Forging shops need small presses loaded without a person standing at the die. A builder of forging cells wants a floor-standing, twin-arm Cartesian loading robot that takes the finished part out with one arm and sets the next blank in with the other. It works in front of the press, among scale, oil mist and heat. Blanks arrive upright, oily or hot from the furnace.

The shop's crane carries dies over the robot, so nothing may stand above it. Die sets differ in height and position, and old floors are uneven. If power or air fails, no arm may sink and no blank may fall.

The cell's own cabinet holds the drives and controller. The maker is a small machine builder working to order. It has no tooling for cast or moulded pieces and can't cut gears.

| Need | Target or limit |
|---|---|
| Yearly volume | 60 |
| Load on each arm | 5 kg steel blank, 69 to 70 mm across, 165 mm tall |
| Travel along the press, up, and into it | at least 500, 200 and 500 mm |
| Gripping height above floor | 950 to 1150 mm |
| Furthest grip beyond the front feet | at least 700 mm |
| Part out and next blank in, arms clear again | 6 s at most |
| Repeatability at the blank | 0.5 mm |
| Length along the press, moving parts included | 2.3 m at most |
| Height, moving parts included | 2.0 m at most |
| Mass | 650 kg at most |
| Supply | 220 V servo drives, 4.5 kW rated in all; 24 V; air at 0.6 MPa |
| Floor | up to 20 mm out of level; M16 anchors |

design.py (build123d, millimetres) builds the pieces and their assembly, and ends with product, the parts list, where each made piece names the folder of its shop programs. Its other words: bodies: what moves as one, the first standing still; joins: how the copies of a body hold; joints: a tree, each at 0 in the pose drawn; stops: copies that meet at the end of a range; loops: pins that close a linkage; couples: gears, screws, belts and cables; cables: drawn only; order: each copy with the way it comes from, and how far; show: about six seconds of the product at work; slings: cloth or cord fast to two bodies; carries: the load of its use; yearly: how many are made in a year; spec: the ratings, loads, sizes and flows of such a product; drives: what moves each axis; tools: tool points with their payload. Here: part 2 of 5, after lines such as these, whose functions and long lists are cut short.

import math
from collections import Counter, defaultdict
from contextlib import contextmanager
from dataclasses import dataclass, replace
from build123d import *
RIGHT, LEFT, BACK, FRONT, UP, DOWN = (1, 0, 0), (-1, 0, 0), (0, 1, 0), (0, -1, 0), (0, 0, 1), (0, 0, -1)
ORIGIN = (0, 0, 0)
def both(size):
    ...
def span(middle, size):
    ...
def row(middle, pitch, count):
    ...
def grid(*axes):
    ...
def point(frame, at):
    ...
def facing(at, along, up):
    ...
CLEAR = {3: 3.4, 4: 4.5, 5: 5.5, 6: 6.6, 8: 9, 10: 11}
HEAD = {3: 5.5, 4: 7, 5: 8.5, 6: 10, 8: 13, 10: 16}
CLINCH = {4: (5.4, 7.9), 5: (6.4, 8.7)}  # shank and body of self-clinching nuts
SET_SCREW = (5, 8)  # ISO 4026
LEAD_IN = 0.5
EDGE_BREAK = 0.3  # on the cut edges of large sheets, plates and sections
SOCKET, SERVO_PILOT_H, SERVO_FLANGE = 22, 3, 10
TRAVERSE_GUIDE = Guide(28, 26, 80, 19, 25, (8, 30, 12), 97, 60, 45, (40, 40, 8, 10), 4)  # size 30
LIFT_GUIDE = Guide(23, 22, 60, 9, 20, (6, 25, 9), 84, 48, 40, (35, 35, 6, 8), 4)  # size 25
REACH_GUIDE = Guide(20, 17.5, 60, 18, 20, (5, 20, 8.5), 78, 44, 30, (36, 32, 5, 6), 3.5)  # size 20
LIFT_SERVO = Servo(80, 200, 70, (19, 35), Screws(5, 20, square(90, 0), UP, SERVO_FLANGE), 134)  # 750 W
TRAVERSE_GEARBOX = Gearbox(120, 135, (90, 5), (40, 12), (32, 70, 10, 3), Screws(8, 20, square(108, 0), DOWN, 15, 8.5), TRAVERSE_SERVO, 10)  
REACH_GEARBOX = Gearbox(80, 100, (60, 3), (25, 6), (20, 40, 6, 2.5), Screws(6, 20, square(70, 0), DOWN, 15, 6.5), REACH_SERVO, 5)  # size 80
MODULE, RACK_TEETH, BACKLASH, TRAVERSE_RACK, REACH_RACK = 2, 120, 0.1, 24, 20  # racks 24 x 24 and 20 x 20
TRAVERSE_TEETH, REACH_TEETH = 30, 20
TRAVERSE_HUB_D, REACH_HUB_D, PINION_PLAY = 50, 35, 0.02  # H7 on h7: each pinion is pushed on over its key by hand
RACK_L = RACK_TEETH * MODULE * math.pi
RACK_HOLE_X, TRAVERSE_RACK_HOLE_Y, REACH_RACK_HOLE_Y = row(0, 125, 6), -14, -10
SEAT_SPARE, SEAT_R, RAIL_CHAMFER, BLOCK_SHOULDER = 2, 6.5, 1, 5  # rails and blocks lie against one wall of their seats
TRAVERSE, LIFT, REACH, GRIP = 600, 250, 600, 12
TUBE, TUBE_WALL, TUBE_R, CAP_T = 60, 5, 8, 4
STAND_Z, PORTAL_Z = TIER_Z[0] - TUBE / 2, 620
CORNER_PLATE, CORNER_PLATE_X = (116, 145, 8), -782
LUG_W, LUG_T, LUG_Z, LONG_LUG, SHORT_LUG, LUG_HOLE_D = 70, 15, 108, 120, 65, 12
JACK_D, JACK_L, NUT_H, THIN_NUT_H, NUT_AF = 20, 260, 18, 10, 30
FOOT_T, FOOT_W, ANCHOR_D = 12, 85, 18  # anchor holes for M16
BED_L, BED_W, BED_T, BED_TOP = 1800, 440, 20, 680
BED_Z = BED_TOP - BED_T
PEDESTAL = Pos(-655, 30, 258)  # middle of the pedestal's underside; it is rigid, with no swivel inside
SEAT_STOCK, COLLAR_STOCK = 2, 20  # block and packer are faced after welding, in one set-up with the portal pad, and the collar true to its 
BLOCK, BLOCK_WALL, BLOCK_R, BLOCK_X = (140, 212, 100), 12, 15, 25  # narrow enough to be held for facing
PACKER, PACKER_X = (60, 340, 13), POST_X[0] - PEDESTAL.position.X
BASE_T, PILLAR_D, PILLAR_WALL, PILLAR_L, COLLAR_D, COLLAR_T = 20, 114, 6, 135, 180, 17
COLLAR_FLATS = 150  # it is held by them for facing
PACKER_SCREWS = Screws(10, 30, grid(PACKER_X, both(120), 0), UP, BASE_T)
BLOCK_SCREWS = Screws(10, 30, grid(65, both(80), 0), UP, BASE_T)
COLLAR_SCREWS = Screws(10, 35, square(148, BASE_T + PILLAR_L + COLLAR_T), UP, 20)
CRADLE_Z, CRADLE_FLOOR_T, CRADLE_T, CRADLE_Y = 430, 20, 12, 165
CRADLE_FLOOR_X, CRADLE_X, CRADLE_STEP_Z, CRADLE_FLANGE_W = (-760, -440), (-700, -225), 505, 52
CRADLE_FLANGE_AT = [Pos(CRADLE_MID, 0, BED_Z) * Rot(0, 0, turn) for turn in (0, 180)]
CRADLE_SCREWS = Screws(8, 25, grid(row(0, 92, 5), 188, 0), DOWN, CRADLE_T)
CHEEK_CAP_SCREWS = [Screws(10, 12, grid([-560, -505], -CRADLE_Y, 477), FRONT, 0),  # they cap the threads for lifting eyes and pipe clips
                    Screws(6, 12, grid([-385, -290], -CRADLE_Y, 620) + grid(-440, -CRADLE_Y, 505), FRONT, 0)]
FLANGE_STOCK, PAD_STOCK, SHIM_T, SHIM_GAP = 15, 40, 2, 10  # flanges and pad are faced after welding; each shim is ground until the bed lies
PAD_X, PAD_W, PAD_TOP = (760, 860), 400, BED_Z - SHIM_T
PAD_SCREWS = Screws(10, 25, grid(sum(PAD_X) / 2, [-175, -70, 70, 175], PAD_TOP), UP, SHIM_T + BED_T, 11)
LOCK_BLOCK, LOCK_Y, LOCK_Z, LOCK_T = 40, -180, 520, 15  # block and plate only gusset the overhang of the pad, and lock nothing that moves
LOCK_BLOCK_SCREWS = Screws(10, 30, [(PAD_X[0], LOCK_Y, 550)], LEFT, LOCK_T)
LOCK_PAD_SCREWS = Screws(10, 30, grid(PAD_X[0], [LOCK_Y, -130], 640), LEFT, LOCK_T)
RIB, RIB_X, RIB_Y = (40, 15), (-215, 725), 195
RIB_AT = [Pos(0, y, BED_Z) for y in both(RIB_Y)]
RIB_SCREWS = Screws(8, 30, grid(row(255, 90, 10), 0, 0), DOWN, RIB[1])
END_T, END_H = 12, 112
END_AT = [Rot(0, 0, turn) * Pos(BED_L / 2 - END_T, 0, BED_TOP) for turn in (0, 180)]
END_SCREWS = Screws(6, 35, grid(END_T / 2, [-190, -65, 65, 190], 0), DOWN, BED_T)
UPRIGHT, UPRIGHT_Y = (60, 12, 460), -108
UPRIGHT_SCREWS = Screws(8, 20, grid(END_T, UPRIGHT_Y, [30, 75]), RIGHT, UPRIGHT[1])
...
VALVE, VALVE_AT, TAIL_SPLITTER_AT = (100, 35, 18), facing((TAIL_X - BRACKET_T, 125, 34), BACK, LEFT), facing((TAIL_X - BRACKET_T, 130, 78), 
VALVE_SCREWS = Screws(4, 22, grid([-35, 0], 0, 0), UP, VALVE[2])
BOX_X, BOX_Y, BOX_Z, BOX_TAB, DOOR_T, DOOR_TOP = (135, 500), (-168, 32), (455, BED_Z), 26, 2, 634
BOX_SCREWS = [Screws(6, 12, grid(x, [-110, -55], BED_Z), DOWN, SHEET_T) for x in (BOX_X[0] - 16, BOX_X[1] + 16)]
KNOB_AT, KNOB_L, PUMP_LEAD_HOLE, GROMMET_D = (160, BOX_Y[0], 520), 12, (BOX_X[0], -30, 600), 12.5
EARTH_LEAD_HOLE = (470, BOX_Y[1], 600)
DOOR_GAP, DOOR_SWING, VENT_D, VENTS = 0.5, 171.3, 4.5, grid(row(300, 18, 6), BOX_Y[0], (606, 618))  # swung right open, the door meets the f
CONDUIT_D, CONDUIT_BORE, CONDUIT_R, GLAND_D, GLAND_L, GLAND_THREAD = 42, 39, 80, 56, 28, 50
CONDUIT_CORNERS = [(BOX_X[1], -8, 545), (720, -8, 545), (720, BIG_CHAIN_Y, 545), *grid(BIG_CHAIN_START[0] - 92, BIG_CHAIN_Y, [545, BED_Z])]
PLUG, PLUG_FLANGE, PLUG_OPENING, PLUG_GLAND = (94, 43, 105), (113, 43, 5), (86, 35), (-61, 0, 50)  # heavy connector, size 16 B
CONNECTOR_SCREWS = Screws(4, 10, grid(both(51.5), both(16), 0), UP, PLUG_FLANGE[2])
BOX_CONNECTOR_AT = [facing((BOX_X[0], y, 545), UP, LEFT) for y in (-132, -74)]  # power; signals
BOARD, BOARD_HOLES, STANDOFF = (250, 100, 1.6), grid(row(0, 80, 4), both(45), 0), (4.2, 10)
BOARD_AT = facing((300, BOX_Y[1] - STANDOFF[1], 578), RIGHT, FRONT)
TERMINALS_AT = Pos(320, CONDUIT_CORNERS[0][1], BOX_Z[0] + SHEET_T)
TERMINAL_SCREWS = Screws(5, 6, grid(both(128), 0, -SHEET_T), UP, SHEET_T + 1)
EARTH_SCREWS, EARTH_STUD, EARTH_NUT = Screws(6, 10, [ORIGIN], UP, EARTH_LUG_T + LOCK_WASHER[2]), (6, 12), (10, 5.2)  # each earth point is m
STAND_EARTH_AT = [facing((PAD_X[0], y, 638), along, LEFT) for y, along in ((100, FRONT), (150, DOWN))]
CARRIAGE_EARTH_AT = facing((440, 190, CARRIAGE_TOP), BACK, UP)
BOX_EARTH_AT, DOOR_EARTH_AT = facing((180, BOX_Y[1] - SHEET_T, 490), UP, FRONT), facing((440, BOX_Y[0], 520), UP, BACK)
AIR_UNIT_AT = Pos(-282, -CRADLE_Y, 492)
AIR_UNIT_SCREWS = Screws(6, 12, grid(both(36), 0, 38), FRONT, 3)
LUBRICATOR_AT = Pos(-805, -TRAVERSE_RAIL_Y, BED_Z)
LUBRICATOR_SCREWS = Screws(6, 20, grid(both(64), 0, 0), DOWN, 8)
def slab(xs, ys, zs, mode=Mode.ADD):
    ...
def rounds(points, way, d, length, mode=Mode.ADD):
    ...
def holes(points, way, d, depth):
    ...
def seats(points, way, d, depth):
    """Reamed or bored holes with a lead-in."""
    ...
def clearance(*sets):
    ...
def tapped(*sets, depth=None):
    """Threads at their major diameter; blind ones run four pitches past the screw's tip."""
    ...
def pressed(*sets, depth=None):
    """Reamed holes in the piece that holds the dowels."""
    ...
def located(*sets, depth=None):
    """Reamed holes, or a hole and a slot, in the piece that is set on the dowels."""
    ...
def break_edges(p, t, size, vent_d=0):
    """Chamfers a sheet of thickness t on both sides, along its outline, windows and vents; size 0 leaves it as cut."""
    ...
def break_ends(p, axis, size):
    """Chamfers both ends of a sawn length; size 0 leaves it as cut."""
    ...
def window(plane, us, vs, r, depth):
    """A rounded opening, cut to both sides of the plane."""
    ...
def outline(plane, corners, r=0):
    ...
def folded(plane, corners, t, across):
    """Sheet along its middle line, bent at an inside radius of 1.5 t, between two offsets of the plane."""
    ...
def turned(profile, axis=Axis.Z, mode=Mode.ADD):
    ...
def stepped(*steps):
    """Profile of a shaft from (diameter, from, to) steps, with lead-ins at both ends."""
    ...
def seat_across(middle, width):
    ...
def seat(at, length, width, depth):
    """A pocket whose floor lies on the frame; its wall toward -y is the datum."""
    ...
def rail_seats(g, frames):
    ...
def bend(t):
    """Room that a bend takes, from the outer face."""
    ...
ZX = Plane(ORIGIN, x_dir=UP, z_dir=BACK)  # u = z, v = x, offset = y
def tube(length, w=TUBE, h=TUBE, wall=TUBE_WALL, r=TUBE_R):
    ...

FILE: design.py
def make_corner_plate():
    with BuildPart() as p:
        with BuildSketch():
            RectangleRounded(*CORNER_PLATE[:2], 3)
            with Locations((20, -8)):
                SlotOverall(26, 12, rotation=90, mode=Mode.SUBTRACT)  # plug weld
        extrude(amount=CORNER_PLATE[2])
    return p.part


def lug(reach):
    slab((0, reach), span(0, LUG_W), (0, LUG_T))
    rounds([(reach, 0, 0)], UP, LUG_W, LUG_T)
    holes([(reach, 0, 0)], UP, JACK_D + 2, LUG_T)


def make_long_lug():
    with BuildPart() as p:
        lug(LONG_LUG)
        holes([(SHORT_LUG, 0, 0)], UP, LUG_HOLE_D, LUG_T)
    return p.part


def make_short_lug():
    with BuildPart() as p:
        lug(SHORT_LUG)
    return p.part


def foot(corners, anchors):
    with BuildPart() as p:
        extrude(outline(Plane.XY, corners, 6), FOOT_T, dir=UP)
        holes([ORIGIN], UP, JACK_D, FOOT_T)
        holes(anchors, UP, ANCHOR_D, FOOT_T)
    return p.part


def make_foot(heel=35, toe=148, anchor=112, side=FOOT_W / 2):
    return foot([(-heel, -side), (toe, -side), (toe, side), (-heel, side)], [(anchor, 0, 0)])


def make_long_foot(heel=95, toe=112, anchor=85, side=FOOT_W / 2):
    return foot([(-heel, -side), (toe, -side), (toe, side), (-heel, side)], [(anchor, 0, 0)])


def make_corner_foot(toe=155, anchor=95, side=FOOT_W / 2):
    return foot([(-side, -side), (toe, -side), (toe, side), (side, side), (side, toe), (-side, toe)], [(anchor, 0, 0), (0, anchor, 0)])


BLOCK_AT = PEDESTAL * facing((BLOCK_X, -BLOCK[1] / 2, SEAT_STOCK - BLOCK[2] / 2), LEFT, BACK)


def make_pedestal_block():
    with BuildPart() as p:
        tube(BLOCK[1], BLOCK[0], BLOCK[2], BLOCK_WALL, BLOCK_R)
        slab(span(0, BLOCK[0]), (BLOCK[2] / 2 - SEAT_STOCK, BLOCK[2] / 2), (0, BLOCK[1]), Mode.SUBTRACT)
        tapped(*BLOCK_SCREWS.moved(BLOCK_AT.inverse() * PEDESTAL), depth=BLOCK_WALL)
    return p.part


def make_block_cap():
    with BuildPart() as p:
        with BuildSketch():
            RectangleRounded(BLOCK[0], BLOCK[2] - 2 * SEAT_STOCK, BLOCK_R)
        extrude(amount=CAP_T)
    return p.part


def make_packer():
    with BuildPart() as p:
        slab(span(PACKER_X, PACKER[0]), span(0, PACKER[1]), (-PACKER[2], 0))
        tapped(PACKER_SCREWS, depth=PACKER[2])
    return p.part


def make_pedestal_base(bar=(-135, -60), wide=180, nose=92, narrow=100, edge=EDGE_BREAK):
    with BuildPart() as p:
        half = [(bar[0], wide), (bar[1], wide), (bar[1], narrow), (nose, narrow)]
        extrude(outline(Plane.XY, half + [(x, -y) for x, y in half[::-1]], 10), BASE_T, dir=UP)
        holes([ORIGIN], UP, 40, BASE_T)  # vent
        clearance(PACKER_SCREWS, BLOCK_SCREWS)
        break_edges(p, BASE_T, edge)
    return p.part


def make_pillar():
    with BuildPart() as p:
        rounds([ORIGIN], UP, PILLAR_D, PILLAR_L)
        holes([ORIGIN], UP, PILLAR_D - 2 * PILLAR_WALL, PILLAR_L)
    return p.part


def make_pedestal_collar():
    with BuildPart() as p:
        with BuildSketch(Plane.XY.offset(BASE_T + PILLAR_L)):
            Circle(COLLAR_D / 2)
            Rectangle(COLLAR_D + 2, COLLAR_FLATS, mode=Mode.INTERSECT)
        extrude(amount=COLLAR_T)
        holes([(0, 0, BASE_T + PILLAR_L)], UP, 80, COLLAR_T)
        tapped(COLLAR_SCREWS, depth=COLLAR_T)
    return p.part


def make_cradle_floor(edge=EDGE_BREAK):
    with BuildPart() as p:
        slab(CRADLE_FLOOR_X, both(CRADLE_Y), (CRADLE_Z, CRADLE_Z + CRADLE_FLOOR_T))
        fillet(p.edges().filter_by(Axis.Z).group_by(Axis.X)[0], 45)
        clearance(*COLLAR_SCREWS.moved(PEDESTAL))
        break_edges(p, CRADLE_FLOOR_T, edge)
    return p.part


def make_cradle_cheek(edge=EDGE_BREAK):
    low, top = CRADLE_Z + CRADLE_FLOOR_T, BED_Z - CRADLE_T
    with BuildPart() as p:
        corners = [(CRADLE_X[0], low), (CRADLE_FLOOR_X[1], low), (-360, CRADLE_STEP_Z), (CRADLE_X[1], CRADLE_STEP_Z), (CRADLE_X[1], top), (CRADLE_X[0], top)]
        extrude(outline(Plane.XZ.offset(CRADLE_Y), corners), CRADLE_T, dir=BACK)
        window(Plane.XZ.offset(CRADLE_Y), (-565, -460), (520, 610), 12, CRADLE_T)
        tapped(*AIR_UNIT_SCREWS.moved(AIR_UNIT_AT), *CHEEK_CAP_SCREWS, depth=CRADLE_T)
        break_edges(p, CRADLE_T, edge)
    return p.part


def make_cradle_web():
    with BuildPart() as p:
        slab((0, CRADLE_T), both(CRADLE_Y - CRADLE_T), (0, BED_Z - CRADLE_T - CRADLE_STEP_Z))
    return p.part


def make_cradle_flange(edge=EDGE_BREAK):
    with BuildPart() as p:
        slab(span(0, CRADLE_X[1] - CRADLE_X[0]), (CRADLE_Y - CRADLE_T, CRADLE_Y - CRADLE_T + CRADLE_FLANGE_W), (-CRADLE_T, 0))
        clearance(CRADLE_SCREWS)
        break_edges(p, CRADLE_T, edge)
    return p.part


def make_portal_pad(edge=EDGE_BREAK):
    with BuildPart() as p:
        slab(PAD_X, span(0, PAD_W), (PORTAL_Z, PAD_TOP))
        tapped(PAD_SCREWS, LOCK_PAD_SCREWS, *EARTH_SCREWS.moved(*STAND_EARTH_AT))
        break_ends(p, Axis.Y, edge)
    return p.part


def make_shim():
    """Slotted, so that it draws out with the screws only slackened."""
    width, slot = PAD_X[1] - PAD_X[0], CLEAR[PAD_SCREWS.d]
    with BuildPart() as p:
        slab(span(0, width), (SHIM_GAP / 2, PAD_W / 2), span(0, SHIM_T))
        fillet(p.edges().filter_by(Axis.Z), 3)
        with BuildSketch():
            with Locations(*[(-width / 2, y) for _, y, _ in PAD_SCREWS.at if y > 0]):
                SlotCenterToCenter(width, slot)
        extrude(amount=SHIM_T, both=True, mode=Mode.SUBTRACT)
    return p.part


def make_lock_block():
    with BuildPart() as p:
        slab((PAD_X[0], PAD_X[0] + LOCK_BLOCK), span(LOCK_Y, LOCK_BLOCK), (LOCK_Z, PORTAL_Z))
        tapped(LOCK_BLOCK_SCREWS)
    return p.part


def make_lock_plate():
    with BuildPart() as p:
        slab((PAD_X[0] - LOCK_T, PAD_X[0]), (LOCK_Y - 16, LOCK_Y + 66), (LOCK_Z, BED_Z - 1))
        clearance(LOCK_BLOCK_SCREWS, LOCK_PAD_SCREWS)
    return p.part


# ================================================================ Bed
def make_bed():
    with BuildPart() as p:
        slab(span(0, BED_L), span(0, BED_W), (BED_Z, BED_TOP))
        rail_seats(TRAVERSE_GUIDE, TRAVERSE_RAIL_AT)
        seat(TRAVERSE_RACK_AT * Pos(0, TRAVERSE_RACK_HOLE_Y, -RACK_BAR[2]), *RACK_BAR[:2], TRAVERSE_GUIDE.shoulder)
        tapped(*TRAVERSE_GUIDE.rail_screws.moved(*TRAVERSE_RAIL_AT), *TRAVERSE_RACK_SCREWS.moved(TRAVERSE_RACK_AT), *TRAVERSE_STOP_SCREWS.moved(*TRAVERSE_STOP_AT), depth=BED_T)
        pressed(*TRAVERSE_STOP_DOWELS.moved(*TRAVERSE_STOP_AT))
        tapped(*CRADLE_SCREWS.moved(*CRADLE_FLANGE_AT), *RIB_SCREWS.moved(*RIB_AT), *BOX_SCREWS, *LUBRICATOR_SCREWS.moved(LUBRICATOR_AT), depth=BED_T)
        clearance(PAD_SCREWS, *END_SCREWS.moved(*END_AT))
        holes([at.position for at in TRAVERSE_SWITCH_AT], DOWN, SWITCH_D, SWITCH_L)
    return p.part


def make_bed_rib():
    with BuildPart() as p:
        slab(RIB_X, span(0, RIB[0]), (-RIB[1], 0))
        clearance(RIB_SCREWS)
    return p.part


def make_tray_arm():
    with BuildPart() as p:
        slab(span(TRAY_ARM_X[1], RIB[0]), (RIB_Y + RIB[0] / 2, TRAY_Y[1]), (BED_Z - RIB[1], BED_Z))
        tapped(TRAY_SCREWS, TRAY_CHAIN_SCREWS, depth=RIB[1])
    return p.part


def bed_end():
    slab((0, END_T), span(0, BED_W), (0, END_H))
    tapped(END_SCREWS)
    clearance(END_CLAMP_SCREWS)


def make_bed_end():
    with BuildPart() as p:
        bed_end()
    return p.part


def make_far_bed_end():
    with BuildPart() as p:
        bed_end()
        tapped(UPRIGHT_SCREWS, depth=END_T)
    return p.part


def make_upright(edge=EDGE_BREAK):
    with BuildPart() as p:
        slab((END_T, END_T + UPRIGHT[1]), span(UPRIGHT_Y, UPRIGHT[0]), (10, 10 + UPRIGHT[2]))
        clearance(UPRIGHT_SCREWS)
        break_ends(p, Axis.Z, edge)
    return p.part


def make_rack_bar():
    with BuildPart() as p:
        slab(span(0, RACK_BAR[0]), span(TRAVERSE_RACK_HOLE_Y, RACK_BAR[1]), (-RACK_BAR[2], 0))
        clearance(TRAVERSE_RACK_SCREWS)
    return p.part


def make_stop_block():
    with BuildPart() as p:
        slab((BUMPER_L, BUMPER_L + STOP[0]), span(0, STOP[1]), (0, STOP[2]))
        clearance(STOP_SCREWS)
        holes([(BUMPER_L, 0, BUMPER_Z)], RIGHT, BUMPER_STUD[0], BUMPER_STUD[1] + 4)
    return p.part


def make_traverse_stop(a=TRAVERSE_ABSORBER):
    with BuildPart() as p:
        slab(span(TRAVERSE_STOP_MID, TRAVERSE_STOP[0]), span(0, TRAVERSE_STOP[1]), (0, TRAVERSE_STOP[2]))
        holes([(a.stop_x, 0, a.z)], RIGHT, a.d, TRAVERSE_STOP[0])
        clearance(TRAVERSE_STOP_SCREWS)
        located(TRAVERSE_STOP_DOWELS)
    return p.part


def make_reach_stop(a=REACH_ABSORBER):
    length, width, height = REACH_STOP
    with BuildPart() as p:
        slab((a.stop_x, a.stop_x + length), span(0, width), (0, REACH_STOP_FOOT))
        slab((a.stop_x, a.stop_x + REACH_STOP_WALL), span(0, width), (0, height))
        fillet(p.edges().filter_by(Axis.Y).group_by(Axis.Z)[1].sort_by(Axis.X)[0], 6)
        holes([(a.stop_x, 0, a.z)], RIGHT, a.d, length)
        clearance(REACH_STOP_SCREWS)
        located(REACH_STOP_DOWELS, depth=REACH_STOP_FOOT)
    return p.part


def striker_block(size, screws, dowels):
    with BuildPart() as p:
        slab(span(0, size[0]), span(0, size[1]), (-size[2], 0))
        tapped(screws)
        located(dowels)
    return p.part


def make_striker():
    return striker_block(STRIKER, REACH_STRIKER_SCREWS, REACH_STRIKER_DOWELS)


def make_traverse_striker():
    return striker_block(TRAVERSE_STRIKER, TRAVERSE_STRIKER_SCREWS, TRAVERSE_STRIKER_DOWELS)


# ================================================================ Carriage
def make_carriage():
    with BuildPart() as p:
        slab(span(0, CARRIAGE_L), span(0, CARRIAGE_W), (CARRIAGE_Z, CARRIAGE_TOP))
        clearance(*CARRIAGE_SCREWS, *TRAVERSE_STRIKER_SCREWS.moved(TRAVERSE_STRIKER_AT))
        tapped(*COLUMN_SCREWS.moved(*COLUMN_AT), *DRIVE_SCREWS.moved(DRIVE_AT), POST_SCREWS, depth=CARRIAGE_T)
        pressed(*DATUM_DOWELS, *COLUMN_DOWELS.moved(*COLUMN_AT), *TRAVERSE_STRIKER_DOWELS.moved(TRAVERSE_STRIKER_AT))
        tapped(HOOD_SCREWS, *PUSH_BLOCK_SCREWS.moved(PUSH_BLOCK_AT), *EARTH_SCREWS.moved(CARRIAGE_EARTH_AT), *SKIRT_SCREWS.moved(*SKIRT_AT), *SKIRT_MID_SCREWS.moved(*SKIRT_AT), *FLANGE_SCREWS.moved(*FLANGE_AT))
        holes([(DRIVE_X, DRIVE_Y, CARRIAGE_Z)], UP, PINION_HOLE_D, CARRIAGE_T)
        holes([(x, y, CARRIAGE_Z) for x, y in OIL_HOLES], UP, OIL_HOLE_D, CARRIAGE_T)
    return p.part


def make_drive_plate():
    with BuildPart() as p:
        with BuildSketch():
            RectangleRounded(*DRIVE_PLATE[:2], 6)
            with Locations(*[at[:2] for at in DRIVE_SCREWS.at]):
                SlotCenterToCenter(DRIVE_SLOT, CLEAR[DRIVE_SCREWS.d], rotation=90, mode=Mode.SUBTRACT)
        extrude(amount=-DRIVE_PLATE[2])
        seats([ORIGIN], DOWN, TRAVERSE_GEARBOX.pilot[0], TRAVERSE_GEARBOX.pilot[1] + 1)
        holes([ORIGIN], DOWN, PINION_HOLE_D, DRIVE_PLATE[2])
        clearance(TRAVERSE_GEARBOX.screws)
    return p.part


def make_push_block():
    with BuildPart() as p:
        slab(span(0, PUSH_BLOCK[0]), span(0, PUSH_BLOCK[1]), (0, PUSH_BLOCK[2]))
        clearance(PUSH_BLOCK_SCREWS)
        tapped(PUSH_SCREWS, depth=PUSH_BLOCK[1])
    return p.part


def make_end_washer():
    with BuildPart() as p:
        add(make_ring(END_WASHER[0], CLEAR[END_SCREW[0]], END_WASHER[1]))
        Cone(END_HEAD_D / 2, 0, END_HEAD_D / 2, align=(Align.CENTER, Align.CENTER, Align.MIN), mode=Mode.SUBTRACT)
    return p.part


def make_skirt(edge=EDGE_BREAK):
    with BuildPart() as p:
        slab(span(0, CARRIAGE_L - 2 * SKIRT_GAP), (-SKIRT_T, 0), [z - EDGE_Z for z in SKIRT_Z])
        fillet(p.edges().filter_by(Axis.Y), 2)
        clearance(SKIRT_SCREWS, SKIRT_MID_SCREWS)
        holes(SKIRT_HOLES, FRONT, SKIRT_HOLE_D, SKIRT_T)
        break_edges(p, SKIRT_T, edge)
    return p.part

def make_carriage_flange(edge=EDGE_BREAK):
    with BuildPart() as p:
        slab((0, FLANGE_T), span(0, BED_W), (CARRIAGE_Z + 1, FLANGE_TOP))
        fillet(p.edges().filter_by(Axis.X), 3)
        clearance(FLANGE_SCREWS, FLANGE_CLAMP_SCREWS)
        break_edges(p, FLANGE_T, edge)
    return p.part


def make_bed_clamp_strip():
    with BuildPart() as p:
        slab((0, CLAMP_T), span(0, BED_CLAMP[0]), span(0, BED_CLAMP[1]))
        holes(grid(0, BED_CLAMP_Y, 0), RIGHT, END_CLAMP_SCREWS.d, CLAMP_T)
    return p.part


def make_motor_hood(t=SHEET_T, edge=EDGE_BREAK):
    (x0, x1), (y0, y1), z0 = HOOD_X, HOOD_Y, CARRIAGE_TOP
    with BuildPart() as p:
        folded(Plane.XY, [(x0, y0 + t / 2), (x1 - t / 2, y0 + t / 2), (x1 - t / 2, y1 - t / 2), (x0, y1 - t / 2)], t, (z0 + bend(t), HOOD_TOP - bend(t)))
        folded(ZX, [(HOOD_TOP - 40, x1 - t / 2), (HOOD_TOP - t / 2, x1 - t / 2), (HOOD_TOP - t / 2, x0)], t, (y0 + bend(t), y1 - bend(t)))
        for y, out in ((y0 + t / 2, y0 - HOOD_TAB), (y1 - t / 2, y1 + HOOD_TAB)):
            folded(Plane.YZ, [(y, z0 + 40), (y, z0 + t / 2), (out, z0 + t / 2)], t, (x0, HOOD_TAB_END))
            slab((HOOD_TAB_END, HOOD_TAB_END + 2 * t), span(y, t), (z0, z0 + bend(t) + t), Mode.SUBTRACT)  # bend relief
        window(Plane.YZ.offset(x1), HOOD_WINDOW_Y, HOOD_WINDOW_Z, 4, t)
        window(Plane.XZ.offset(-y1), span(DRIVE_X, HOOD_LEAD_W), HOOD_LEAD_Z, 8, t)
        clearance(HOOD_SCREWS)
        break_edges(p, t, edge)
    return p.part


def make_chain_post(t=POST_T):
    with BuildPart() as p:
        y, top = POST_Y + t / 2, POST_TOP - t / 2
        folded(Plane.YZ, [(POST_FOOT_Y, CARRIAGE_TOP + t / 2), (y, CARRIAGE_TOP + t / 2), (y, top - 30)], t, POST_STEM_X)
        folded(Plane.YZ, [(y, top - 40), (y, top), (POST_SHELF_Y, top)], t, POST_SHELF_X)
        clearance(POST_SCREWS)
        tapped(POST_CHAIN_SCREWS, SHIELD_SCREWS, depth=t)
    return p.part


def make_cable_shield(t=SHEET_T):
    (y0, y1), low, high = SHIELD_Y, POST_TOP + t / 2, POST_TOP + SHIELD_H
    with BuildPart() as p:
        folded(Plane.YZ, [(y0 - SHIELD_TAB, low), (y0, low), (y0, high), (y1, high), (y1, low), (y1 + SHIELD_TAB, low)], t, SHIELD_X)
        clearance(SHIELD_SCREWS)
    return p.part


# ================================================================ Column
def make_column_foot():
    with BuildPart() as p:
        slab(COLUMN_FOOT_X, span(0, COLUMN_FOOT_W), (-COLUMN_FOOT_T, 0))
        clearance(COLUMN_SCREWS, SPINE_FOOT_SCREWS, *SIDE_FOOT_SCREWS, GUARD_BAR_SCREWS)
        located(COLUMN_DOWELS, depth=COLUMN_FOOT_T)
        located(SPINE_FOOT_DOWELS)
    return p.part


def make_spine(t=SPINE_X[1] - SPINE_X[0]):
    with BuildPart() as p:
        slab(SPINE_X, both(SPINE_Y), (0, SPINE_H))
        rail_seats(LIFT_GUIDE, LIFT_RAIL_AT)
        window(Plane.YZ.offset(SPINE_MID), SPINE_WINDOW_Y, SPINE_WINDOW_Z, 10, t)
        holes([at.position for at in LIFT_SWITCH_AT], RIGHT, SWITCH_D, SWITCH_L)
        tapped(*LIFT_GUIDE.rail_screws.moved(*LIFT_RAIL_AT), FLOATING_SCREWS, FIXED_SCREWS, *STOP_SCREWS.moved(*LIFT_STOP_AT), *SPLITTER_SCREWS.moved(COLUMN_SPLITTER_AT), depth=t)
        tapped(SPINE_FOOT_SCREWS, TOP_SCREWS, *SIDE_SCREWS)
        pressed(SPINE_FOOT_DOWELS, TOP_DOWELS, FLOATING_DOWELS, FIXED_DOWELS)
    return p.part


def column_side(k):
    slab(SIDE_X, [both(1)[k] * y for y in (SPINE_Y, COLUMN_D / 2)], (0, COLUMN_H))
    clearance(SIDE_SCREWS[k], SIDE_TOP_SCREWS[k])
    tapped(SIDE_FOOT_SCREWS[k], COVER_SCREWS, GUARD_SCREWS)


def make_column_front():
    with BuildPart() as p:
        column_side(0)
    return p.part


def make_column_back():
    with BuildPart() as p:
        column_side(1)
        window(Plane.XZ.offset(-SPINE_Y), (SPINE_X[1] + 1, SIDE_X[1] + 20), ENTRY_Z, 7, SIDE_T)
    return p.part


def make_column_top():
    with BuildPart() as p:
        slab(SIDE_X, both(SPINE_Y), (SPINE_H, COLUMN_H))
        seats([(0, 0, COLUMN_H)], DOWN, LIFT_SERVO.pilot, TOP_T)
        window(Plane.XY.offset(SPINE_H), span(LIFT_CHAIN_X, 46), span(LIFT_CHAIN_Y, 28), 7, TOP_T)
        window(Plane.XY.offset(SPINE_H), (SPINE_X[1] + 2, SIDE_X[1] + 20), MOTOR_LEAD_Y, 7, TOP_T)
        clearance(TOP_SCREWS)
        located(TOP_DOWELS)
        tapped(*SIDE_TOP_SCREWS, *LIFT_SERVO.screws.moved(Pos(0, 0, COLUMN_H)), CLEAT_SCREWS)
    return p.part


def make_column_cover(edge=EDGE_BREAK):
    with BuildPart() as p:
        slab((SIDE_X[1], SIDE_X[1] + SHEET_T), span(0, COLUMN_D), (0, COLUMN_H))
        fillet(p.edges().filter_by(Axis.X), 2)
        _, y, z = COLUMN_SPLITTER_AT.position
        window(Plane.YZ.offset(SIDE_X[1]), span(y, COVER_SLOT[0]), span(z, COVER_SLOT[1]), 4, SHEET_T)
        clearance(COVER_SCREWS)
        break_edges(p, SHEET_T, edge)
    return p.part


def make_column_guard(edge=EDGE_BREAK):  # its slots are open below, so that it draws out upward with the arm in place
    with BuildPart() as p:
        slab((SIDE_X[0] - SHEET_T, SIDE_X[0]), span(0, COLUMN_D), (0, COLUMN_H))
        for ys, passing in [*[(span(y, RISER[1] + 6), RISER[2]) for y in both(LIFT_RAIL_Y)], (span(0, HOUSING_NECK + 6), HOUSING[2])]:
            slab((SIDE_X[0] - SHEET_T, SIDE_X[0]), ys, (0, SADDLE_Z + (LIFT + passing) / 2 + BUMPER_L), Mode.SUBTRACT)
        fillet(p.edges().filter_by(Axis.X), 2)
        clearance(GUARD_SCREWS, GUARD_TONGUE_SCREWS)
        break_edges(p, SHEET_T, edge)
    return p.part


def make_guard_bar():
    with BuildPart() as p:
        slab((SIDE_X[0], SIDE_X[0] + GUARD_BAR[0]), span(0, GUARD_BAR[1]), (0, GUARD_BAR[2]))
        tapped(GUARD_BAR_SCREWS)
        tapped(GUARD_TONGUE_SCREWS, depth=GUARD_BAR[0])
    return p.part


def make_nut_housing():
    with BuildPart() as p:
        slab(span(0, HOUSING[0]), span(0, HOUSING[1]), HOUSING_Z)
        slab((BLOCK_FACE_X - RISER[0], 0), span(0, HOUSING_NECK), HOUSING_Z)
        fillet([e for e in p.edges().filter_by(Axis.Z) if abs(e.center().X + HOUSING[0] / 2) < 1 and abs(e.center().Y) < HOUSING_NECK / 2 + 1], 9)
        seats([(0, 0, HOUSING_Z[0])], UP, NUT_D + NUT_FLOAT, HOUSING[2])
        tapped(NUT_SCREWS, *HOUSING_SCREWS.moved(SADDLE))
    return p.part


def make_riser():
    lips = (LIFT_GUIDE.height - BLOCK_SHOULDER, LIFT_GUIDE.height)
    with BuildPart() as p:
        slab(span(0, RISER[2]), span(0, RISER[1]), (lips[0], RISER_FACE))
        slab(span(0, RISER[2]), seat_across(0, LIFT_GUIDE.block_w), lips, Mode.SUBTRACT)
        clearance(*LIFT_BLOCK_SCREWS.moved(*[Pos(x, 0, 0) for x in span(0, LIFT_BLOCK_PITCH)]))
        tapped(RISER_SCREWS)
        pressed(RISER_DOWELS)
    return p.part


def make_chain_cleat(t=BRACKET_T):
    with BuildPart() as p:
        folded(Plane.YZ, [(CLEAT_Y + t / 2, COLUMN_H + CLEAT_H), (CLEAT_Y + t / 2, COLUMN_H + t / 2), (CLEAT_Y + 36, COLUMN_H + t / 2)], t, span(LIFT_CHAIN_X, LIFT_CHAIN[1]))
        clearance(CLEAT_SCREWS)
        tapped(CLEAT_CHAIN_SCREWS, depth=t)
    return p.part


# ================================================================ Saddle
def make_saddle_back():
    with BuildPart() as p:
        slab((SADDLE_IN, SADDLE_X[1]), span(0, SADDLE_L), (BACK_Z, ROOF_Z))
        clearance(*SADDLE_SCREWS, HOUSING_SCREWS, SHELF_SCREWS, *REACH_STRIKER_SCREWS.moved(REACH_STRIKER_AT))
        holes([(SADDLE_IN, *NUT_OIL_AT[1:])], RIGHT, SADDLE_OIL_D, BACK_T)
        tapped(ROOF_SCREWS[1], *SADDLE_END_SCREWS)
        pressed(SHELF_DOWELS, *REACH_STRIKER_DOWELS.moved(REACH_STRIKER_AT))
        located(*SADDLE_DOWELS)
    return p.part


def make_saddle_shelf(rib=REACH_RAIL_X - REACH_GUIDE.block_w / 2):
    with BuildPart() as p:
        slab(both(SADDLE_IN), span(0, SADDLE_L), (SHELF_TOP - SHELF_T, SHELF_TOP))
        slab((SEAT_SPARE - rib, rib), span(0, SADDLE_L), (SHELF_TOP, SHELF_TOP + BLOCK_SHOULDER))  # the inner blocks' datum
        clearance(*REACH_BLOCK_SCREWS)
        holes(SHELF_HOLES, BACK, *SHELF_HOLE)
        tapped(SHELF_SCREWS, OUTER_SCREWS)
        located(SHELF_DOWELS)
    return p.part


def make_saddle_side():
    with BuildPart() as p:
        slab((SADDLE_X[0], -SADDLE_IN), span(0, SADDLE_L), (SHELF_TOP - SHELF_T, ROOF_Z))
        clearance(OUTER_SCREWS)
        tapped(ROOF_SCREWS[0], *SADDLE_END_SCREWS)
    return p.part


def make_saddle_roof():
    with BuildPart() as p:
        slab(SADDLE_X, span(0, SADDLE_L), (ROOF_Z, ARM_H))
        seats([REACH_DRIVE_AT.position], DOWN, REACH_GEARBOX.pilot[0], REACH_GEARBOX.pilot[1] + 1)
        holes([REACH_DRIVE_AT.position], DOWN, MODULE * (REACH_TEETH + 3), ROOF_T)  # passes the pinion
        with BuildSketch(Plane.XY.offset(ROOF_Z)):
            with Locations(*[at[:2] for s in ROOF_SCREWS for at in s.at]):
                SlotCenterToCenter(ROOF_SLOT, CLEAR[ROOF_SCREWS[0].d])
        extrude(amount=ROOF_T, mode=Mode.SUBTRACT)
        holes([(x, y, ARM_H) for x, y, _ in (RACK_OIL_AT, NUT_OIL_AT)], DOWN, SADDLE_OIL_D, ROOF_T)
        clearance(*REACH_GEARBOX.screws.moved(REACH_DRIVE_AT))
        tapped(MAST_SCREWS, *ROOF_DISTRIBUTOR_SCREWS.moved(ROOF_DISTRIBUTOR_AT), depth=ROOF_T)
    return p.part


def make_saddle_end():
    with BuildPart() as p:
        slab(SADDLE_X, (SADDLE_L / 2, SADDLE_L / 2 + FLANGE_T), (ARM_BELLOWS_Z[0], ARM_H))
        extrude(outline(Plane.XZ.offset(-SADDLE_L / 2), ARM_OPENING, 3), FLANGE_T, dir=BACK, mode=Mode.SUBTRACT)
        clearance(SADDLE_END_SCREWS[1], *SADDLE_CLAMP_SCREWS.moved(SADDLE_END_AT[1]))
    return p.part


def make_mast(t=BRACKET_T):
    y, reach_x = MAST_Y - t / 2, span(REACH_CHAIN_X, REACH_CHAIN[1] + 6)
    with BuildPart() as p:
        folded(Plane.YZ, [(130, ARM_H + t / 2), (y, ARM_H + t / 2), (y, 210)], t, (reach_x[0], 70))
        folded(Plane.YZ, [(y, 200), (y, MAST_TOP - t / 2), (REACH_CHAIN_ENDS[1], MAST_TOP - t / 2)], t, reach_x)
        slab((reach_x[0], LIFT_CHAIN_X - SADDLE.position.X + LIFT_CHAIN[1] / 2), span(y, t), (160, 210))
        clearance(MAST_SCREWS)
        tapped(MAST_LIFT_SCREWS, MAST_REACH_SCREWS, depth=t)
    return p.part


# ================================================================ Arm
def make_arm_plate():
    with BuildPart() as p:
        slab(span(0, ARM_W), ARM_Y, (0, ARM_T))
        rail_seats(REACH_GUIDE, REACH_RAIL_AT)
        tapped(*REACH_GUIDE.rail_screws.moved(*REACH_RAIL_AT), BEAM_SCREWS, *REACH_STOP_SCREWS.moved(*REACH_STOP_AT), depth=ARM_T)
        pressed(BEAM_DOWELS, *REACH_STOP_DOWELS.moved(*REACH_STOP_AT), depth=ARM_T)
        tapped(*END_PLATE_SCREWS.moved(*ARM_END_AT))
    return p.part


def make_beam():
    with BuildPart() as p:
        slab(span(0, BEAM[0]), ARM_Y, (ARM_T, BEAM_TOP))
        slab(span(0, BEAM[0] - 2 * BEAM_WALL), ARM_Y, (ARM_T + BEAM_WALL, BEAM_TOP - BEAM_WALL), Mode.SUBTRACT)
        clearance(BEAM_SCREWS, *[m for s in PLUG_SCREWS for m in s.moved(*ARM_END_AT)])
        holes([point(REACH_RACK_AT, at) for at in REACH_RACK_SCREWS.at], DOWN, RIVET_NUT[0], BEAM_WALL)
        located(BEAM_DOWELS, *REACH_RACK_DOWELS.moved(REACH_RACK_AT), depth=BEAM_WALL)
        holes(BEAM_SCREWS.lifted(BEAM[1]), DOWN, ACCESS_D, BEAM_WALL)
        holes([at.position for at in REACH_SWITCH_AT], LEFT, SWITCH_D, SWITCH_L)
    return p.part


def duct(y, depth):
    window(Plane.XZ.offset(-y), span(0, DUCT[0]), span(DUCT_Z, DUCT[1]), 7, depth)


def make_beam_plug():
    with BuildPart() as p:
        slab(span(0, BEAM[0] - 2 * BEAM_WALL - PLUG_PLAY), (-PLUG_L, 0), span(ARM_T + BEAM[1] / 2, BEAM[1] - 2 * BEAM_WALL - PLUG_PLAY))
        fillet(p.edges().filter_by(Axis.Y), 3)
        duct(0, PLUG_L)
        tapped(*PLUG_SCREWS)
        tapped(END_PLUG_SCREWS, depth=PLUG_L)
    return p.part


def make_arm_end():
    with BuildPart() as p:
        slab(both(SADDLE_IN), (0, ARM_END_T), (0, ARM_H))
        duct(0, ARM_END_T)
        clearance(END_PLATE_SCREWS, END_PLUG_SCREWS, NOSE_CLAMP_SCREWS)
        tapped(*MOUNT_SCREWS.moved(OUTSIDE), depth=ARM_END_T)
        pressed(*MOUNT_DOWELS.moved(OUTSIDE))
    return p.part


def make_arm_clamp_frame():
    with BuildPart() as p:
        slab(both(SADDLE_IN - 2), (0, CLAMP_T), (ARM_BELLOWS_Z[0], ARM_BELLOWS_Z[1] - 2))
        extrude(outline(Plane.XZ, ARM_OPENING, 3), CLAMP_T, dir=BACK, mode=Mode.SUBTRACT)
        holes([(x, 0, z) for x, z in ARM_CLAMP_HOLES], BACK, NOSE_CLAMP_SCREWS.d, CLAMP_T)
    return p.part


def make_tail_bracket(t=BRACKET_T):
    x = TAIL_X - t / 2
    with BuildPart() as p:
        folded(Plane.XY, [(MOUNT_X + 16, t / 2), (x, t / 2), (x, TAIL_L)], t, (10, TAIL_TOP - 18))
        folded(ZX, [(TAIL_TOP - 30, x), (TAIL_TOP - t / 2, x), (TAIL_TOP - t / 2, REACH_CHAIN_X - REACH_CHAIN[1] / 2 - 3)], t, (REACH_CHAIN_ENDS[0] - TAIL.position.Y, TAIL_L))
        clearance(TAIL_SCREWS)
        tapped(TAIL_CHAIN_SCREWS, *VALVE_SCREWS.moved(VALVE_AT), *SPLITTER_SCREWS.moved(TAIL_SPLITTER_AT), depth=t)
    return p.part


# ================================================================ Gripper
PIVOTS = grid(both(PIVOT_X), PIVOT_Y, 0)


def make_gripper_back():
    with BuildPart() as p:
        slab(span(0, MOUNT_W), (0, MOUNT_T), GRIP_Z)
        duct(0, MOUNT_T)
        clearance(MOUNT_SCREWS, *GRIP_BACK_SCREWS)
        located(MOUNT_DOWELS)
    return p.part


def cylinder_room():
    slab(both(GRIP_IN), (MOUNT_T, BULKHEAD_Y[0] + 1), (GRIP_ROOM[0] - CYLINDER_STEP, GRIP_ROOM[1] + CYLINDER_STEP), Mode.SUBTRACT)


def make_gripper_sole():
    with BuildPart() as p:
        slab(both(GRIP_IN), (MOUNT_T, SOLE_L), (GRIP_Z[0], GRIP_ROOM[0]))
        cylinder_room()
        seats([(x, y, GRIP_ROOM[0]) for x, y, _ in PIVOTS], DOWN, PIVOT[0], PIVOT_SEAT)
        clearance(BULKHEAD_SCREWS[1])
        tapped(GRIP_BACK_SCREWS[0], *CHEEK_SCREWS.moved(*CHEEK_AT))
    return p.part


def make_gripper_top():
    with BuildPart() as p:
        slab(both(GRIP_IN), (MOUNT_T, GRIP_L), (GRIP_ROOM[1], GRIP_Z[1]))
        cylinder_room()
        clearance(BULKHEAD_SCREWS[0], BRIDGE_SCREWS)
        tapped(GRIP_BACK_SCREWS[1], *CHEEK_SCREWS.moved(*CHEEK_AT))
    return p.part


def make_gripper_cheek():
    with BuildPart() as p:
        slab((GRIP_IN, GRIP_IN + CHEEK_T), (MOUNT_T, GRIP_L), GRIP_Z)
        window(Plane.YZ.offset(GRIP_IN), (NOTCH_Y, GRIP_L + 20), span(GRIP_MID, NOTCH_H), 4.5, CHEEK_T)
        clearance(CHEEK_SCREWS)
    return p.part


def make_bridge():
    with BuildPart() as p:
        slab(both(GRIP_IN), BRIDGE_Y, (GRIP_ROOM[1] - BRIDGE_T, GRIP_ROOM[1]))
        seats([(x, y, GRIP_ROOM[1]) for x, y, _ in PIVOTS], DOWN, PIVOT[0], BRIDGE_T)
        tapped(BRIDGE_SCREWS, depth=BRIDGE_T)
        holes([(x, BRIDGE_Y[1], z) for x, _, z in PIVOT_LOCKS], FRONT, SET_SCREW[0], BRIDGE_Y[1] - PIVOT_Y)
    return p.part


def make_bulkhead():
    with BuildPart() as p:
        slab(both(GRIP_IN), BULKHEAD_Y, GRIP_ROOM)
        seats([(0, BULKHEAD_Y[1], GRIP_MID)], FRONT, BUSH_D, BULKHEAD_Y[1] - BULKHEAD_Y[0])
        tapped(CYLINDER_SCREWS, depth=BULKHEAD_Y[1] - BULKHEAD_Y[0])
        tapped(*BULKHEAD_SCREWS)
    return p.part


def make_bush():
    """Flange on z = 0, shank below; tight in its bore."""
    r, bore = (BUSH_D + BUSH_TIGHT) / 2, (PIVOT[0] + BUSH_PLAY) / 2
    with BuildPart() as p:
        turned([(bore, BUSH_FLANGE_T), (BUSH_FLANGE_D / 2, BUSH_FLANGE_T), (BUSH_FLANGE_D / 2, 0), (r, 0), (r, LEAD_IN - BUSH_L), (r - LEAD_IN, -BUSH_L), (bore + LEAD_IN, -BUSH_L), (bore, LEAD_IN - BUSH_L)])
    return p.part

def make_lever():
    with BuildPart() as p:
        with BuildSketch(Plane.XY.offset(LEVER_Z)):
            Polygon((-LEVER_W / 2, LEVER_NOSE), (-LEVER_W / 2, -8), (-TAIL_R, -TAIL_STEP), (-TAIL_R, -LEVER_TAIL), (TAIL_R, -LEVER_TAIL), (TAIL_R, -TAIL_STEP), (LEVER_W / 2, -8), (LEVER_W / 2, LEVER_NOSE), align=None)
            with Locations((0, -LEVER_TAIL)):
                Circle(TAIL_R)
        extrude(amount=LEVER_H, dir=UP)
        slab(span(0, LEVER_W), (-LEVER_TAIL - TAIL_R, -TAIL_STEP), (LINK_Z, LEVER_Z + LEVER_H), Mode.SUBTRACT)
        seats([(0, 0, LEVER_Z + LEVER_H)], DOWN, BUSH_D, LEVER_H)
        seats([(0, 0, LEVER_Z)], UP, BUSH_D, LEVER_H)
        holes([(0, -LEVER_TAIL, LINK_Z)], DOWN, 6, LINK_Z - LEVER_Z)
        holes([(-LEVER_W / 2, 0, NIPPLE_Z)], RIGHT, NIPPLE[0], LEVER_W)
        tapped(JAW_SCREWS)
        seats([JAW_DOWEL_AT], FRONT, JAW_DOWEL[0], JAW_DOWEL[1] / 2 + 2)
    return p.part


def make_link():
    with BuildPart() as p:
        with BuildSketch():
            with Locations((LINK_L / 2, 0)):
                SlotCenterToCenter(LINK_L, LINK_W)
        extrude(amount=LINK_T)
        seats(grid([0, LINK_L], 0, LINK_T), DOWN, LINK_BUSH[0], LINK_T)
    return p.part


def make_crosshead(half=CROSS_PIN_X + LINK_W / 2):
    with BuildPart() as p:
        slab(both(half), (ROD_END, CROSS_PIN_Y + LINK_W / 2), CROSSHEAD_Z)
        fillet(p.edges().filter_by(Axis.Z).group_by(Axis.Y)[-1], LINK_W / 2)
        slab(both(half), (ROD_END + CROSSHEAD_T, PIVOT_Y), (LINK_Z, CROSSHEAD_Z[1]), Mode.SUBTRACT)
        holes(grid(both(CROSS_PIN_X), CROSS_PIN_Y, LINK_Z), DOWN, 6, LINK_Z - CROSSHEAD_Z[0])
        clearance(CROSSHEAD_SCREWS)
    return p.part


def make_jaw_block():
    with BuildPart() as p:
        slab(span(0, JAW_W), (LEVER_NOSE, LEVER_NOSE + JAW_L), JAW_Z)
        clearance(JAW_SCREWS, FINGER_SCREWS)
        seats(FINGER_DOWELS, UP, FINGER_DOWEL[0] - DOWEL_TIGHT, FINGER_DOWEL_IN + 2)
        seats([JAW_DOWEL_AT], BACK, JAW_DOWEL[0], JAW_DOWEL[1] / 2 + 2)
    return p.part


def make_insulator():
    """A stainless heat break: it conducts a third of what plain steel does, and keeps the screws' clamp when hot."""
    with BuildPart() as p:
        slab(span(0, JAW_W), (LEVER_NOSE, LEVER_NOSE + JAW_L), (FINGER_TOP, JAW_Z[0]))
        clearance(FINGER_SCREWS)
        holes(FINGER_DOWELS, DOWN, CLEAR[FINGER_DOWEL[0]], INSULATOR_T)
        window(Plane.XY.offset(FINGER_TOP), span(0, INSULATOR_WINDOW[0]), span(LEVER_NOSE + JAW_L / 2, INSULATOR_WINDOW[1]), 3, INSULATOR_T)
    return p.part


def make_finger():
    """Its gripping edge faces +x; turned over, it serves the other jaw."""
    edge, root, heel = PIVOT_X - FINGER_GAP / 2, VEE_ROOT, LEVER_NOSE + JAW_L + 7
    inner = [(JAW_W / 2, LEVER_NOSE), (JAW_W / 2, heel), (edge, VEE_Y - 40), (edge, VEE_Y - edge + root), (root, VEE_Y), (edge, VEE_Y + edge - root), (edge, FINGER_L)]
    outer = [(edge - FINGER_W, FINGER_L), (root - FINGER_W, VEE_Y + 8), (root - FINGER_W, VEE_Y - 16), (-JAW_W / 2, heel), (-JAW_W / 2, LEVER_NOSE)]
    with BuildPart() as p:
        extrude(outline(Plane.XY.offset(FINGER_TOP), inner + outer, 3), FINGER_T, dir=DOWN)
        for flank in FLANKS:
            with BuildSketch(Plane(flank.location * Rot(0, 90, 0)).offset(SERRATION_RUN[0])) as grooves:
                with Locations(*[(0, z) for z in SERRATION_Z]):
                    RegularPolygon(SERRATION_DEPTH, 4)
            extrude(grooves.sketch, SERRATION_RUN[1] - SERRATION_RUN[0], mode=Mode.SUBTRACT)
            with Locations(*[flank.location * Pos(SERRATION_RUN[0], z, -SERRATION_DEPTH / 2) for z in SERRATION_Z]):
                Cone(0, SERRATION_DEPTH, SERRATION_DEPTH, mode=Mode.SUBTRACT)
        tapped(FINGER_SCREWS, depth=FINGER_T)
        seats([(x, y, FINGER_TOP) for x, y, _ in FINGER_DOWELS], DOWN, FINGER_DOWEL[0], FINGER_T)
    return p.part


# ================================================================ Tray, junction box, board
def make_tray(t=TRAY_T, edge=EDGE_BREAK):
    with BuildPart() as p:
        y0, y1, z = TRAY_Y[0] + t / 2, TRAY_Y[1] - t / 2, BED_Z + t / 2
        folded(Plane.YZ, [(y0, BED_Z + TRAY_H), (y0, z), (y1, z), (y1, BED_Z + TRAY_H)], t, TRAY_X)
        clearance(TRAY_SCREWS, TRAY_CHAIN_SCREWS)
        holes([CONDUIT_CORNERS[-1]], UP, GLAND_THREAD + 0.5, t)
        break_edges(p, t, edge)
    return p.part


def make_box_shell(t=SHEET_T):
    (y0, y1), (z0, z1) = BOX_Y, BOX_Z
    with BuildPart() as p:
        folded(Plane.YZ, [(y0, z0 + t / 2), (y1 - t / 2, z0 + t / 2), (y1 - t / 2, z1)], t, (BOX_X[0] + t, BOX_X[1] - t))
        holes([point(BOARD_AT * Pos(0, 0, -STANDOFF[1]), at) for at in BOARD_HOLES], FRONT, STANDOFF[0], t)
        holes(TERMINAL_SCREWS.moved(TERMINALS_AT)[0].at, UP, CLINCH[TERMINAL_SCREWS.d][0], t)
        holes([BOX_EARTH_AT.position], BACK, EARTH_STUD[0], t)
        holes([EARTH_LEAD_HOLE], FRONT, GROMMET_D, t)
    return p.part


def make_box_roof(t=SHEET_T):
    (y0, y1), z = BOX_Y, BOX_Z[1] - t / 2
    with BuildPart() as p:
        slab((BOX_X[0] + bend(t), BOX_X[1] - bend(t)), (y0 + bend(t), y1 - t), span(z, t))
        folded(Plane.YZ, [(y0 + t / 2, DOOR_TOP - 4), (y0 + t / 2, z), (y0 + 30, z)], t, (KNOB_AT[0] + 13, BOX_X[1] - bend(t)))
        holes([TRAVERSE_SWITCH_AT[1].position], DOWN, SWITCH_NUT[0] + 11, SWITCH_L)  # room for a box spanner
        holes([(x, -TRAVERSE_RAIL_Y, BOX_Z[1]) for x, _, _ in TRAVERSE_GUIDE.rail_screws.at if BOX_X[0] < x < BOX_X[1]], DOWN, CLEAR[8], t)  # room for the tips of the rail's screws
    return p.part


def box_end(k, t=SHEET_T):
    x, out = BOX_X[k] - both(t / 2)[k], BOX_X[k] + both(BOX_TAB)[k]
    folded(ZX, [(BOX_Z[0], x), (BOX_Z[1] - t / 2, x), (BOX_Z[1] - t / 2, out)], t, (BOX_Y[0] + 8, BOX_Y[1]))
    clearance(BOX_SCREWS[k])


def make_box_left(t=SHEET_T):
    with BuildPart() as p:
        box_end(0)
        folded(Plane.XY, [(BOX_X[0] + t / 2, BOX_Y[0] + 30), (BOX_X[0] + t / 2, BOX_Y[0] + t / 2), (KNOB_AT[0] + 12, BOX_Y[0] + t / 2)], t, (BOX_Z[0] + 2, BOX_Z[1] - 8))
        for at in BOX_CONNECTOR_AT:
            window(Plane(at), span(0, PLUG_OPENING[0]), span(0, PLUG_OPENING[1]), 4, t)
            holes(CONNECTOR_SCREWS.moved(at)[0].at, RIGHT, CLINCH[CONNECTOR_SCREWS.d][0], t)
        holes([KNOB_AT], BACK, CLINCH[5][0], t)
        holes([PUMP_LEAD_HOLE], RIGHT, GROMMET_D, t)
    return p.part


def make_box_right(t=SHEET_T):
    with BuildPart() as p:
        box_end(1)
        slab((BOX_X[1] - t, BOX_X[1]), BOX_Y, (BOX_Z[0], BOX_Z[1] - 8))
        holes([CONDUIT_CORNERS[0]], LEFT, GLAND_THREAD + 0.5, t)
    return p.part


def make_box_door(edge=EDGE_BREAK):
    with BuildPart() as p:
        slab((BOX_X[0], BOX_X[1] - DOOR_GAP), (BOX_Y[0] - DOOR_T, BOX_Y[0]), (BOX_Z[0], DOOR_TOP))
        fillet(p.edges().filter_by(Axis.Y), 2)
        holes([KNOB_AT], FRONT, CLEAR[5], DOOR_T)
        holes(VENTS, FRONT, VENT_D, DOOR_T)
        holes([DOOR_EARTH_AT.position], FRONT, EARTH_STUD[0], DOOR_T)
        break_edges(p, DOOR_T, edge, VENT_D)
    return p.part


def make_interface_board():
    with BuildPart() as p:
        slab(span(0, BOARD[0]), span(0, BOARD[1]), (0, BOARD[2]))
        holes(BOARD_HOLES, UP, 3.2, BOARD[2])
    return p.part


# ================================================================ Bought: guides and drives
def rail_section(g, play=0):
    w, h, waist = g.rail_w / 2 + play, g.rail_h, g.rail_w / 2 - 2.5 + play
    half = [(w - RAIL_CHAMFER, 0), (w, RAIL_CHAMFER), (w, 0.3 * h + play), (waist, 0.45 * h + play), (waist, 0.62 * h - play), (w, 0.77 * h - play), (w, h - 1.5 + play), (w - 1.5, h + play)]
    return outline(Plane.YZ, half + [(-y, z) for y, z in half[::-1]])


def make_rail(g):
    with BuildPart() as p:
        extrude(rail_section(g), g.length / 2, both=True)
        clearance(g.rail_screws)
    return p.part


def make_guide_block(g, seal=13):
    with BuildPart() as p:
        slab(span(0, g.block_l - 2 * seal), span(0, g.block_w), (5, g.height))
        slab(span(0, g.block_l), span(0, g.block_w - 2), (5.5, g.height - 1))  # end caps with wipers
        extrude(rail_section(g, 0.04), g.block_l, both=True, mode=Mode.SUBTRACT)
        tapped(g.block_screws(), depth=g.block_holes[3])
    return p.part


def make_servo(s):
    w, cap = s.frame, s.length - 32
    with BuildPart() as p:
        with BuildSketch():
            RectangleRounded(w, w, 7)
        extrude(amount=SERVO_FLANGE)
        for inset, z0, z1 in ((0, SERVO_FLANGE, 0.5 * cap), (1.5, 0.5 * cap, 0.5 * cap + 2), (0, 0.5 * cap + 2, cap), (4, cap, s.length)):  # stator, seam, rear shield, encoder cap
            with BuildSketch(Plane.XY.offset(z0)):
                RectangleRounded(w - 2 * inset, w - 2 * inset, 7)
                with Locations(*[at[:2] for at in s.screws.at]):
                    Circle(HEAD[s.screws.d] / 2 + 6, mode=Mode.SUBTRACT)
            extrude(amount=z1 - z0)
        for _, y, z in s.sockets:
            slab(span(0, SOCKET + 8), (y - SOCKET / 2, 6 - w / 2), span(z, SOCKET))
        rounds([ORIGIN], DOWN, s.pilot - 0.04, SERVO_PILOT_H)
        turned(servo_core(s, 0.03, 0.5), mode=Mode.SUBTRACT)
        clearance(s.screws)
    return p.part


def servo_core(s, play=0, gap=0):
    """Shaft, magnet core, brake disc and encoder disc; with play and gap, the room that they turn in."""
    d, end = s.shaft[0] + 2 * play, s.length - 24
    core = end - 62
    brake = [(d, core + gap, core + 24 - gap), (0.7 * s.frame + 2 * gap, core + 24 - gap, core + 30 + gap), (d, core + 30 + gap, end - gap)]
    return stepped((d, -s.shaft[1], 20 - gap), (0.5 * s.frame + 2 * gap, 20 - gap, core + gap), *brake, (34 + 2 * gap, end - gap, end + 3 + gap))


def make_servo_rotor(s):
    with BuildPart() as p:
        turned(servo_core(s))
    return p.part


def gearbox_rooms(g, play=0, gap=0):
    """Output shaft with its planet carrier, and sun with its clamp hub."""
    split = 0.45 * g.length
    output = stepped((g.shaft[0] - PINION_PLAY, -g.shaft[1], -g.collar[1]), (g.collar[0] + 2 * play, -g.collar[1], 24 - gap), (0.7 * g.d + 2 * gap, 24 - gap, split + gap))
    hub = stepped((14 + 2 * play, split + 0.5 - gap, split + 12 - gap), (40 + 2 * gap, split + 12 - gap, g.length - 9 + gap))
    return output, hub


def make_gearbox(g, adapter=34):
    with BuildPart() as p:
        turned(stepped((g.pilot[0] - 0.04, -g.pilot[1], 0), (g.d, 0, 22), (g.d - 3, 22, 25), (g.d, 25, g.length - adapter + 1)))
        with BuildSketch(Plane.XY.offset(g.length - adapter)):
            RectangleRounded(g.servo.frame + 4, g.servo.frame + 4, 7)
        extrude(amount=adapter)
        for room in gearbox_rooms(g, 0.03, 0.2):
            turned(room, mode=Mode.SUBTRACT)
        seats([(0, 0, g.length)], DOWN, g.servo.pilot, SERVO_PILOT_H + 1)
        holes([(0, 0, g.length)], DOWN, 24, 12)
        tapped(g.screws, *g.servo.screws.moved(Pos(0, 0, g.length)), depth=18)
    return p.part


def gearbox_output(g):
    d, length, key_w, key_h = g.shaft
    turned(gearbox_rooms(g)[0])
    slab(span(0, key_w), (0, d / 2 + key_h), (2 - length, -g.collar[1] - 3))  # parallel key, DIN 6885


def make_traverse_gearbox_output(g=TRAVERSE_GEARBOX):
    with BuildPart() as p:
        gearbox_output(g)
        holes([(0, 0, -g.shaft[1])], UP, END_SCREW[0], END_THREAD_L)
    return p.part


def make_reach_gearbox_output():
    with BuildPart() as p:
        gearbox_output(REACH_GEARBOX)
    return p.part


def make_gearbox_input(g):
    with BuildPart() as p:
        turned(gearbox_rooms(g)[1])
        seats([(0, 0, g.length - 9)], DOWN, g.servo.shaft[0], g.servo.shaft[1] - 8)
    return p.part


def make_rack(side, screws, *dowels):
    """Pitch line on y = 0, teeth toward +y, a gap at x = 0."""
    pitch, slope = MODULE * math.pi, math.tan(math.radians(20))
    half = [((pitch - BACKLASH) / 4 + 1.25 * MODULE * slope, -1.25 * MODULE), ((pitch - BACKLASH) / 4 - MODULE * slope, MODULE)]
    teeth = [(middle + x, y) for middle in row(0, pitch, RACK_TEETH) for x, y in [(-x, y) for x, y in half] + half[::-1]]
    with BuildPart() as p:
        ends = [(RACK_L / 2, half[0][1]), (RACK_L / 2, MODULE - side), (-RACK_L / 2, MODULE - side), (-RACK_L / 2, half[0][1])]
        extrude(outline(Plane.XY, teeth + ends), side, dir=UP)
        clearance(screws)
        pressed(*dowels, depth=side)
    return p.part


def make_pinion(g, teeth, face_z, hub_d, lock_at=None):
    """In its gearbox's frame, a tooth toward -y."""
    pitch_r, pressure = MODULE * teeth / 2, math.radians(20)
    base, involute = pitch_r * math.cos(pressure), lambda a: math.tan(a) - a
    radii = [pitch_r - 1.25 * MODULE, max(base, pitch_r - MODULE), pitch_r - MODULE / 4, pitch_r + MODULE / 3, pitch_r + MODULE]
    flank = [(r, (MODULE * math.pi - BACKLASH) / 4 / pitch_r + involute(pressure) - involute(math.acos(min(base / r, 1)))) for r in radii]
    tooth = [(r, -a) for r, a in flank] + flank[::-1]
    rim = [(r * math.sin(a + k * math.tau / teeth), -r * math.cos(a + k * math.tau / teeth)) for k in range(teeth) for r, a in tooth]
    (d, _, key_w, key_h), hub_top = g.shaft, -g.collar[1]
    with BuildPart() as p:
        extrude(outline(Plane.XY.offset(face_z[0]), rim), face_z[1] - face_z[0], dir=UP)
        rounds([(0, 0, face_z[1])], UP, hub_d, hub_top - face_z[1])
        seats([(0, 0, hub_top)], DOWN, d, hub_top - face_z[0])
        slab(span(0, key_w), (0, d / 2 + key_h + 0.3), (face_z[0], hub_top), Mode.SUBTRACT)
        if lock_at:
            holes([lock_at], BACK, SET_SCREW[0], hub_d / 2)
    return p.part


def make_traverse_pinion():
    return make_pinion(TRAVERSE_GEARBOX, TRAVERSE_TEETH, (PINION_END, TRAVERSE_RACK_AT.position.Z + TRAVERSE_RACK - DRIVE_AT.position.Z), TRAVERSE_HUB_D)


def make_reach_pinion():
    return make_pinion(REACH_GEARBOX, REACH_TEETH, (BEAM_TOP + 2 - ARM_H, BEAM_TOP + REACH_RACK - ARM_H), REACH_HUB_D, PINION_LOCK_AT)


def make_ball_screw():  # the ball track is drawn as rings
    z0, z1 = FLOATING_Z[1], FIXED_Z[0]
    track = [(r, z + dz) for z in row((z0 + z1) / 2, LEAD, 49) for r, dz in ((SCREW_D / 2, -2.5), (SCREW_D / 2 - 1.8, -0.8), (SCREW_D / 2 - 1.8, 0.8), (SCREW_D / 2, 2.5))]
    shaft = stepped((JOURNAL_D, FLOATING_Z[0] + 3, z0), (SCREW_D, z0, z1), (JOURNAL_D, z1, FIXED_Z[1] + LOCKNUT_H + 2), (STUB_D, FIXED_Z[1] + LOCKNUT_H + 2, SCREW_TOP))
    with BuildPart() as p:
        turned(shaft[:5] + track + shaft[5:])
    return p.part
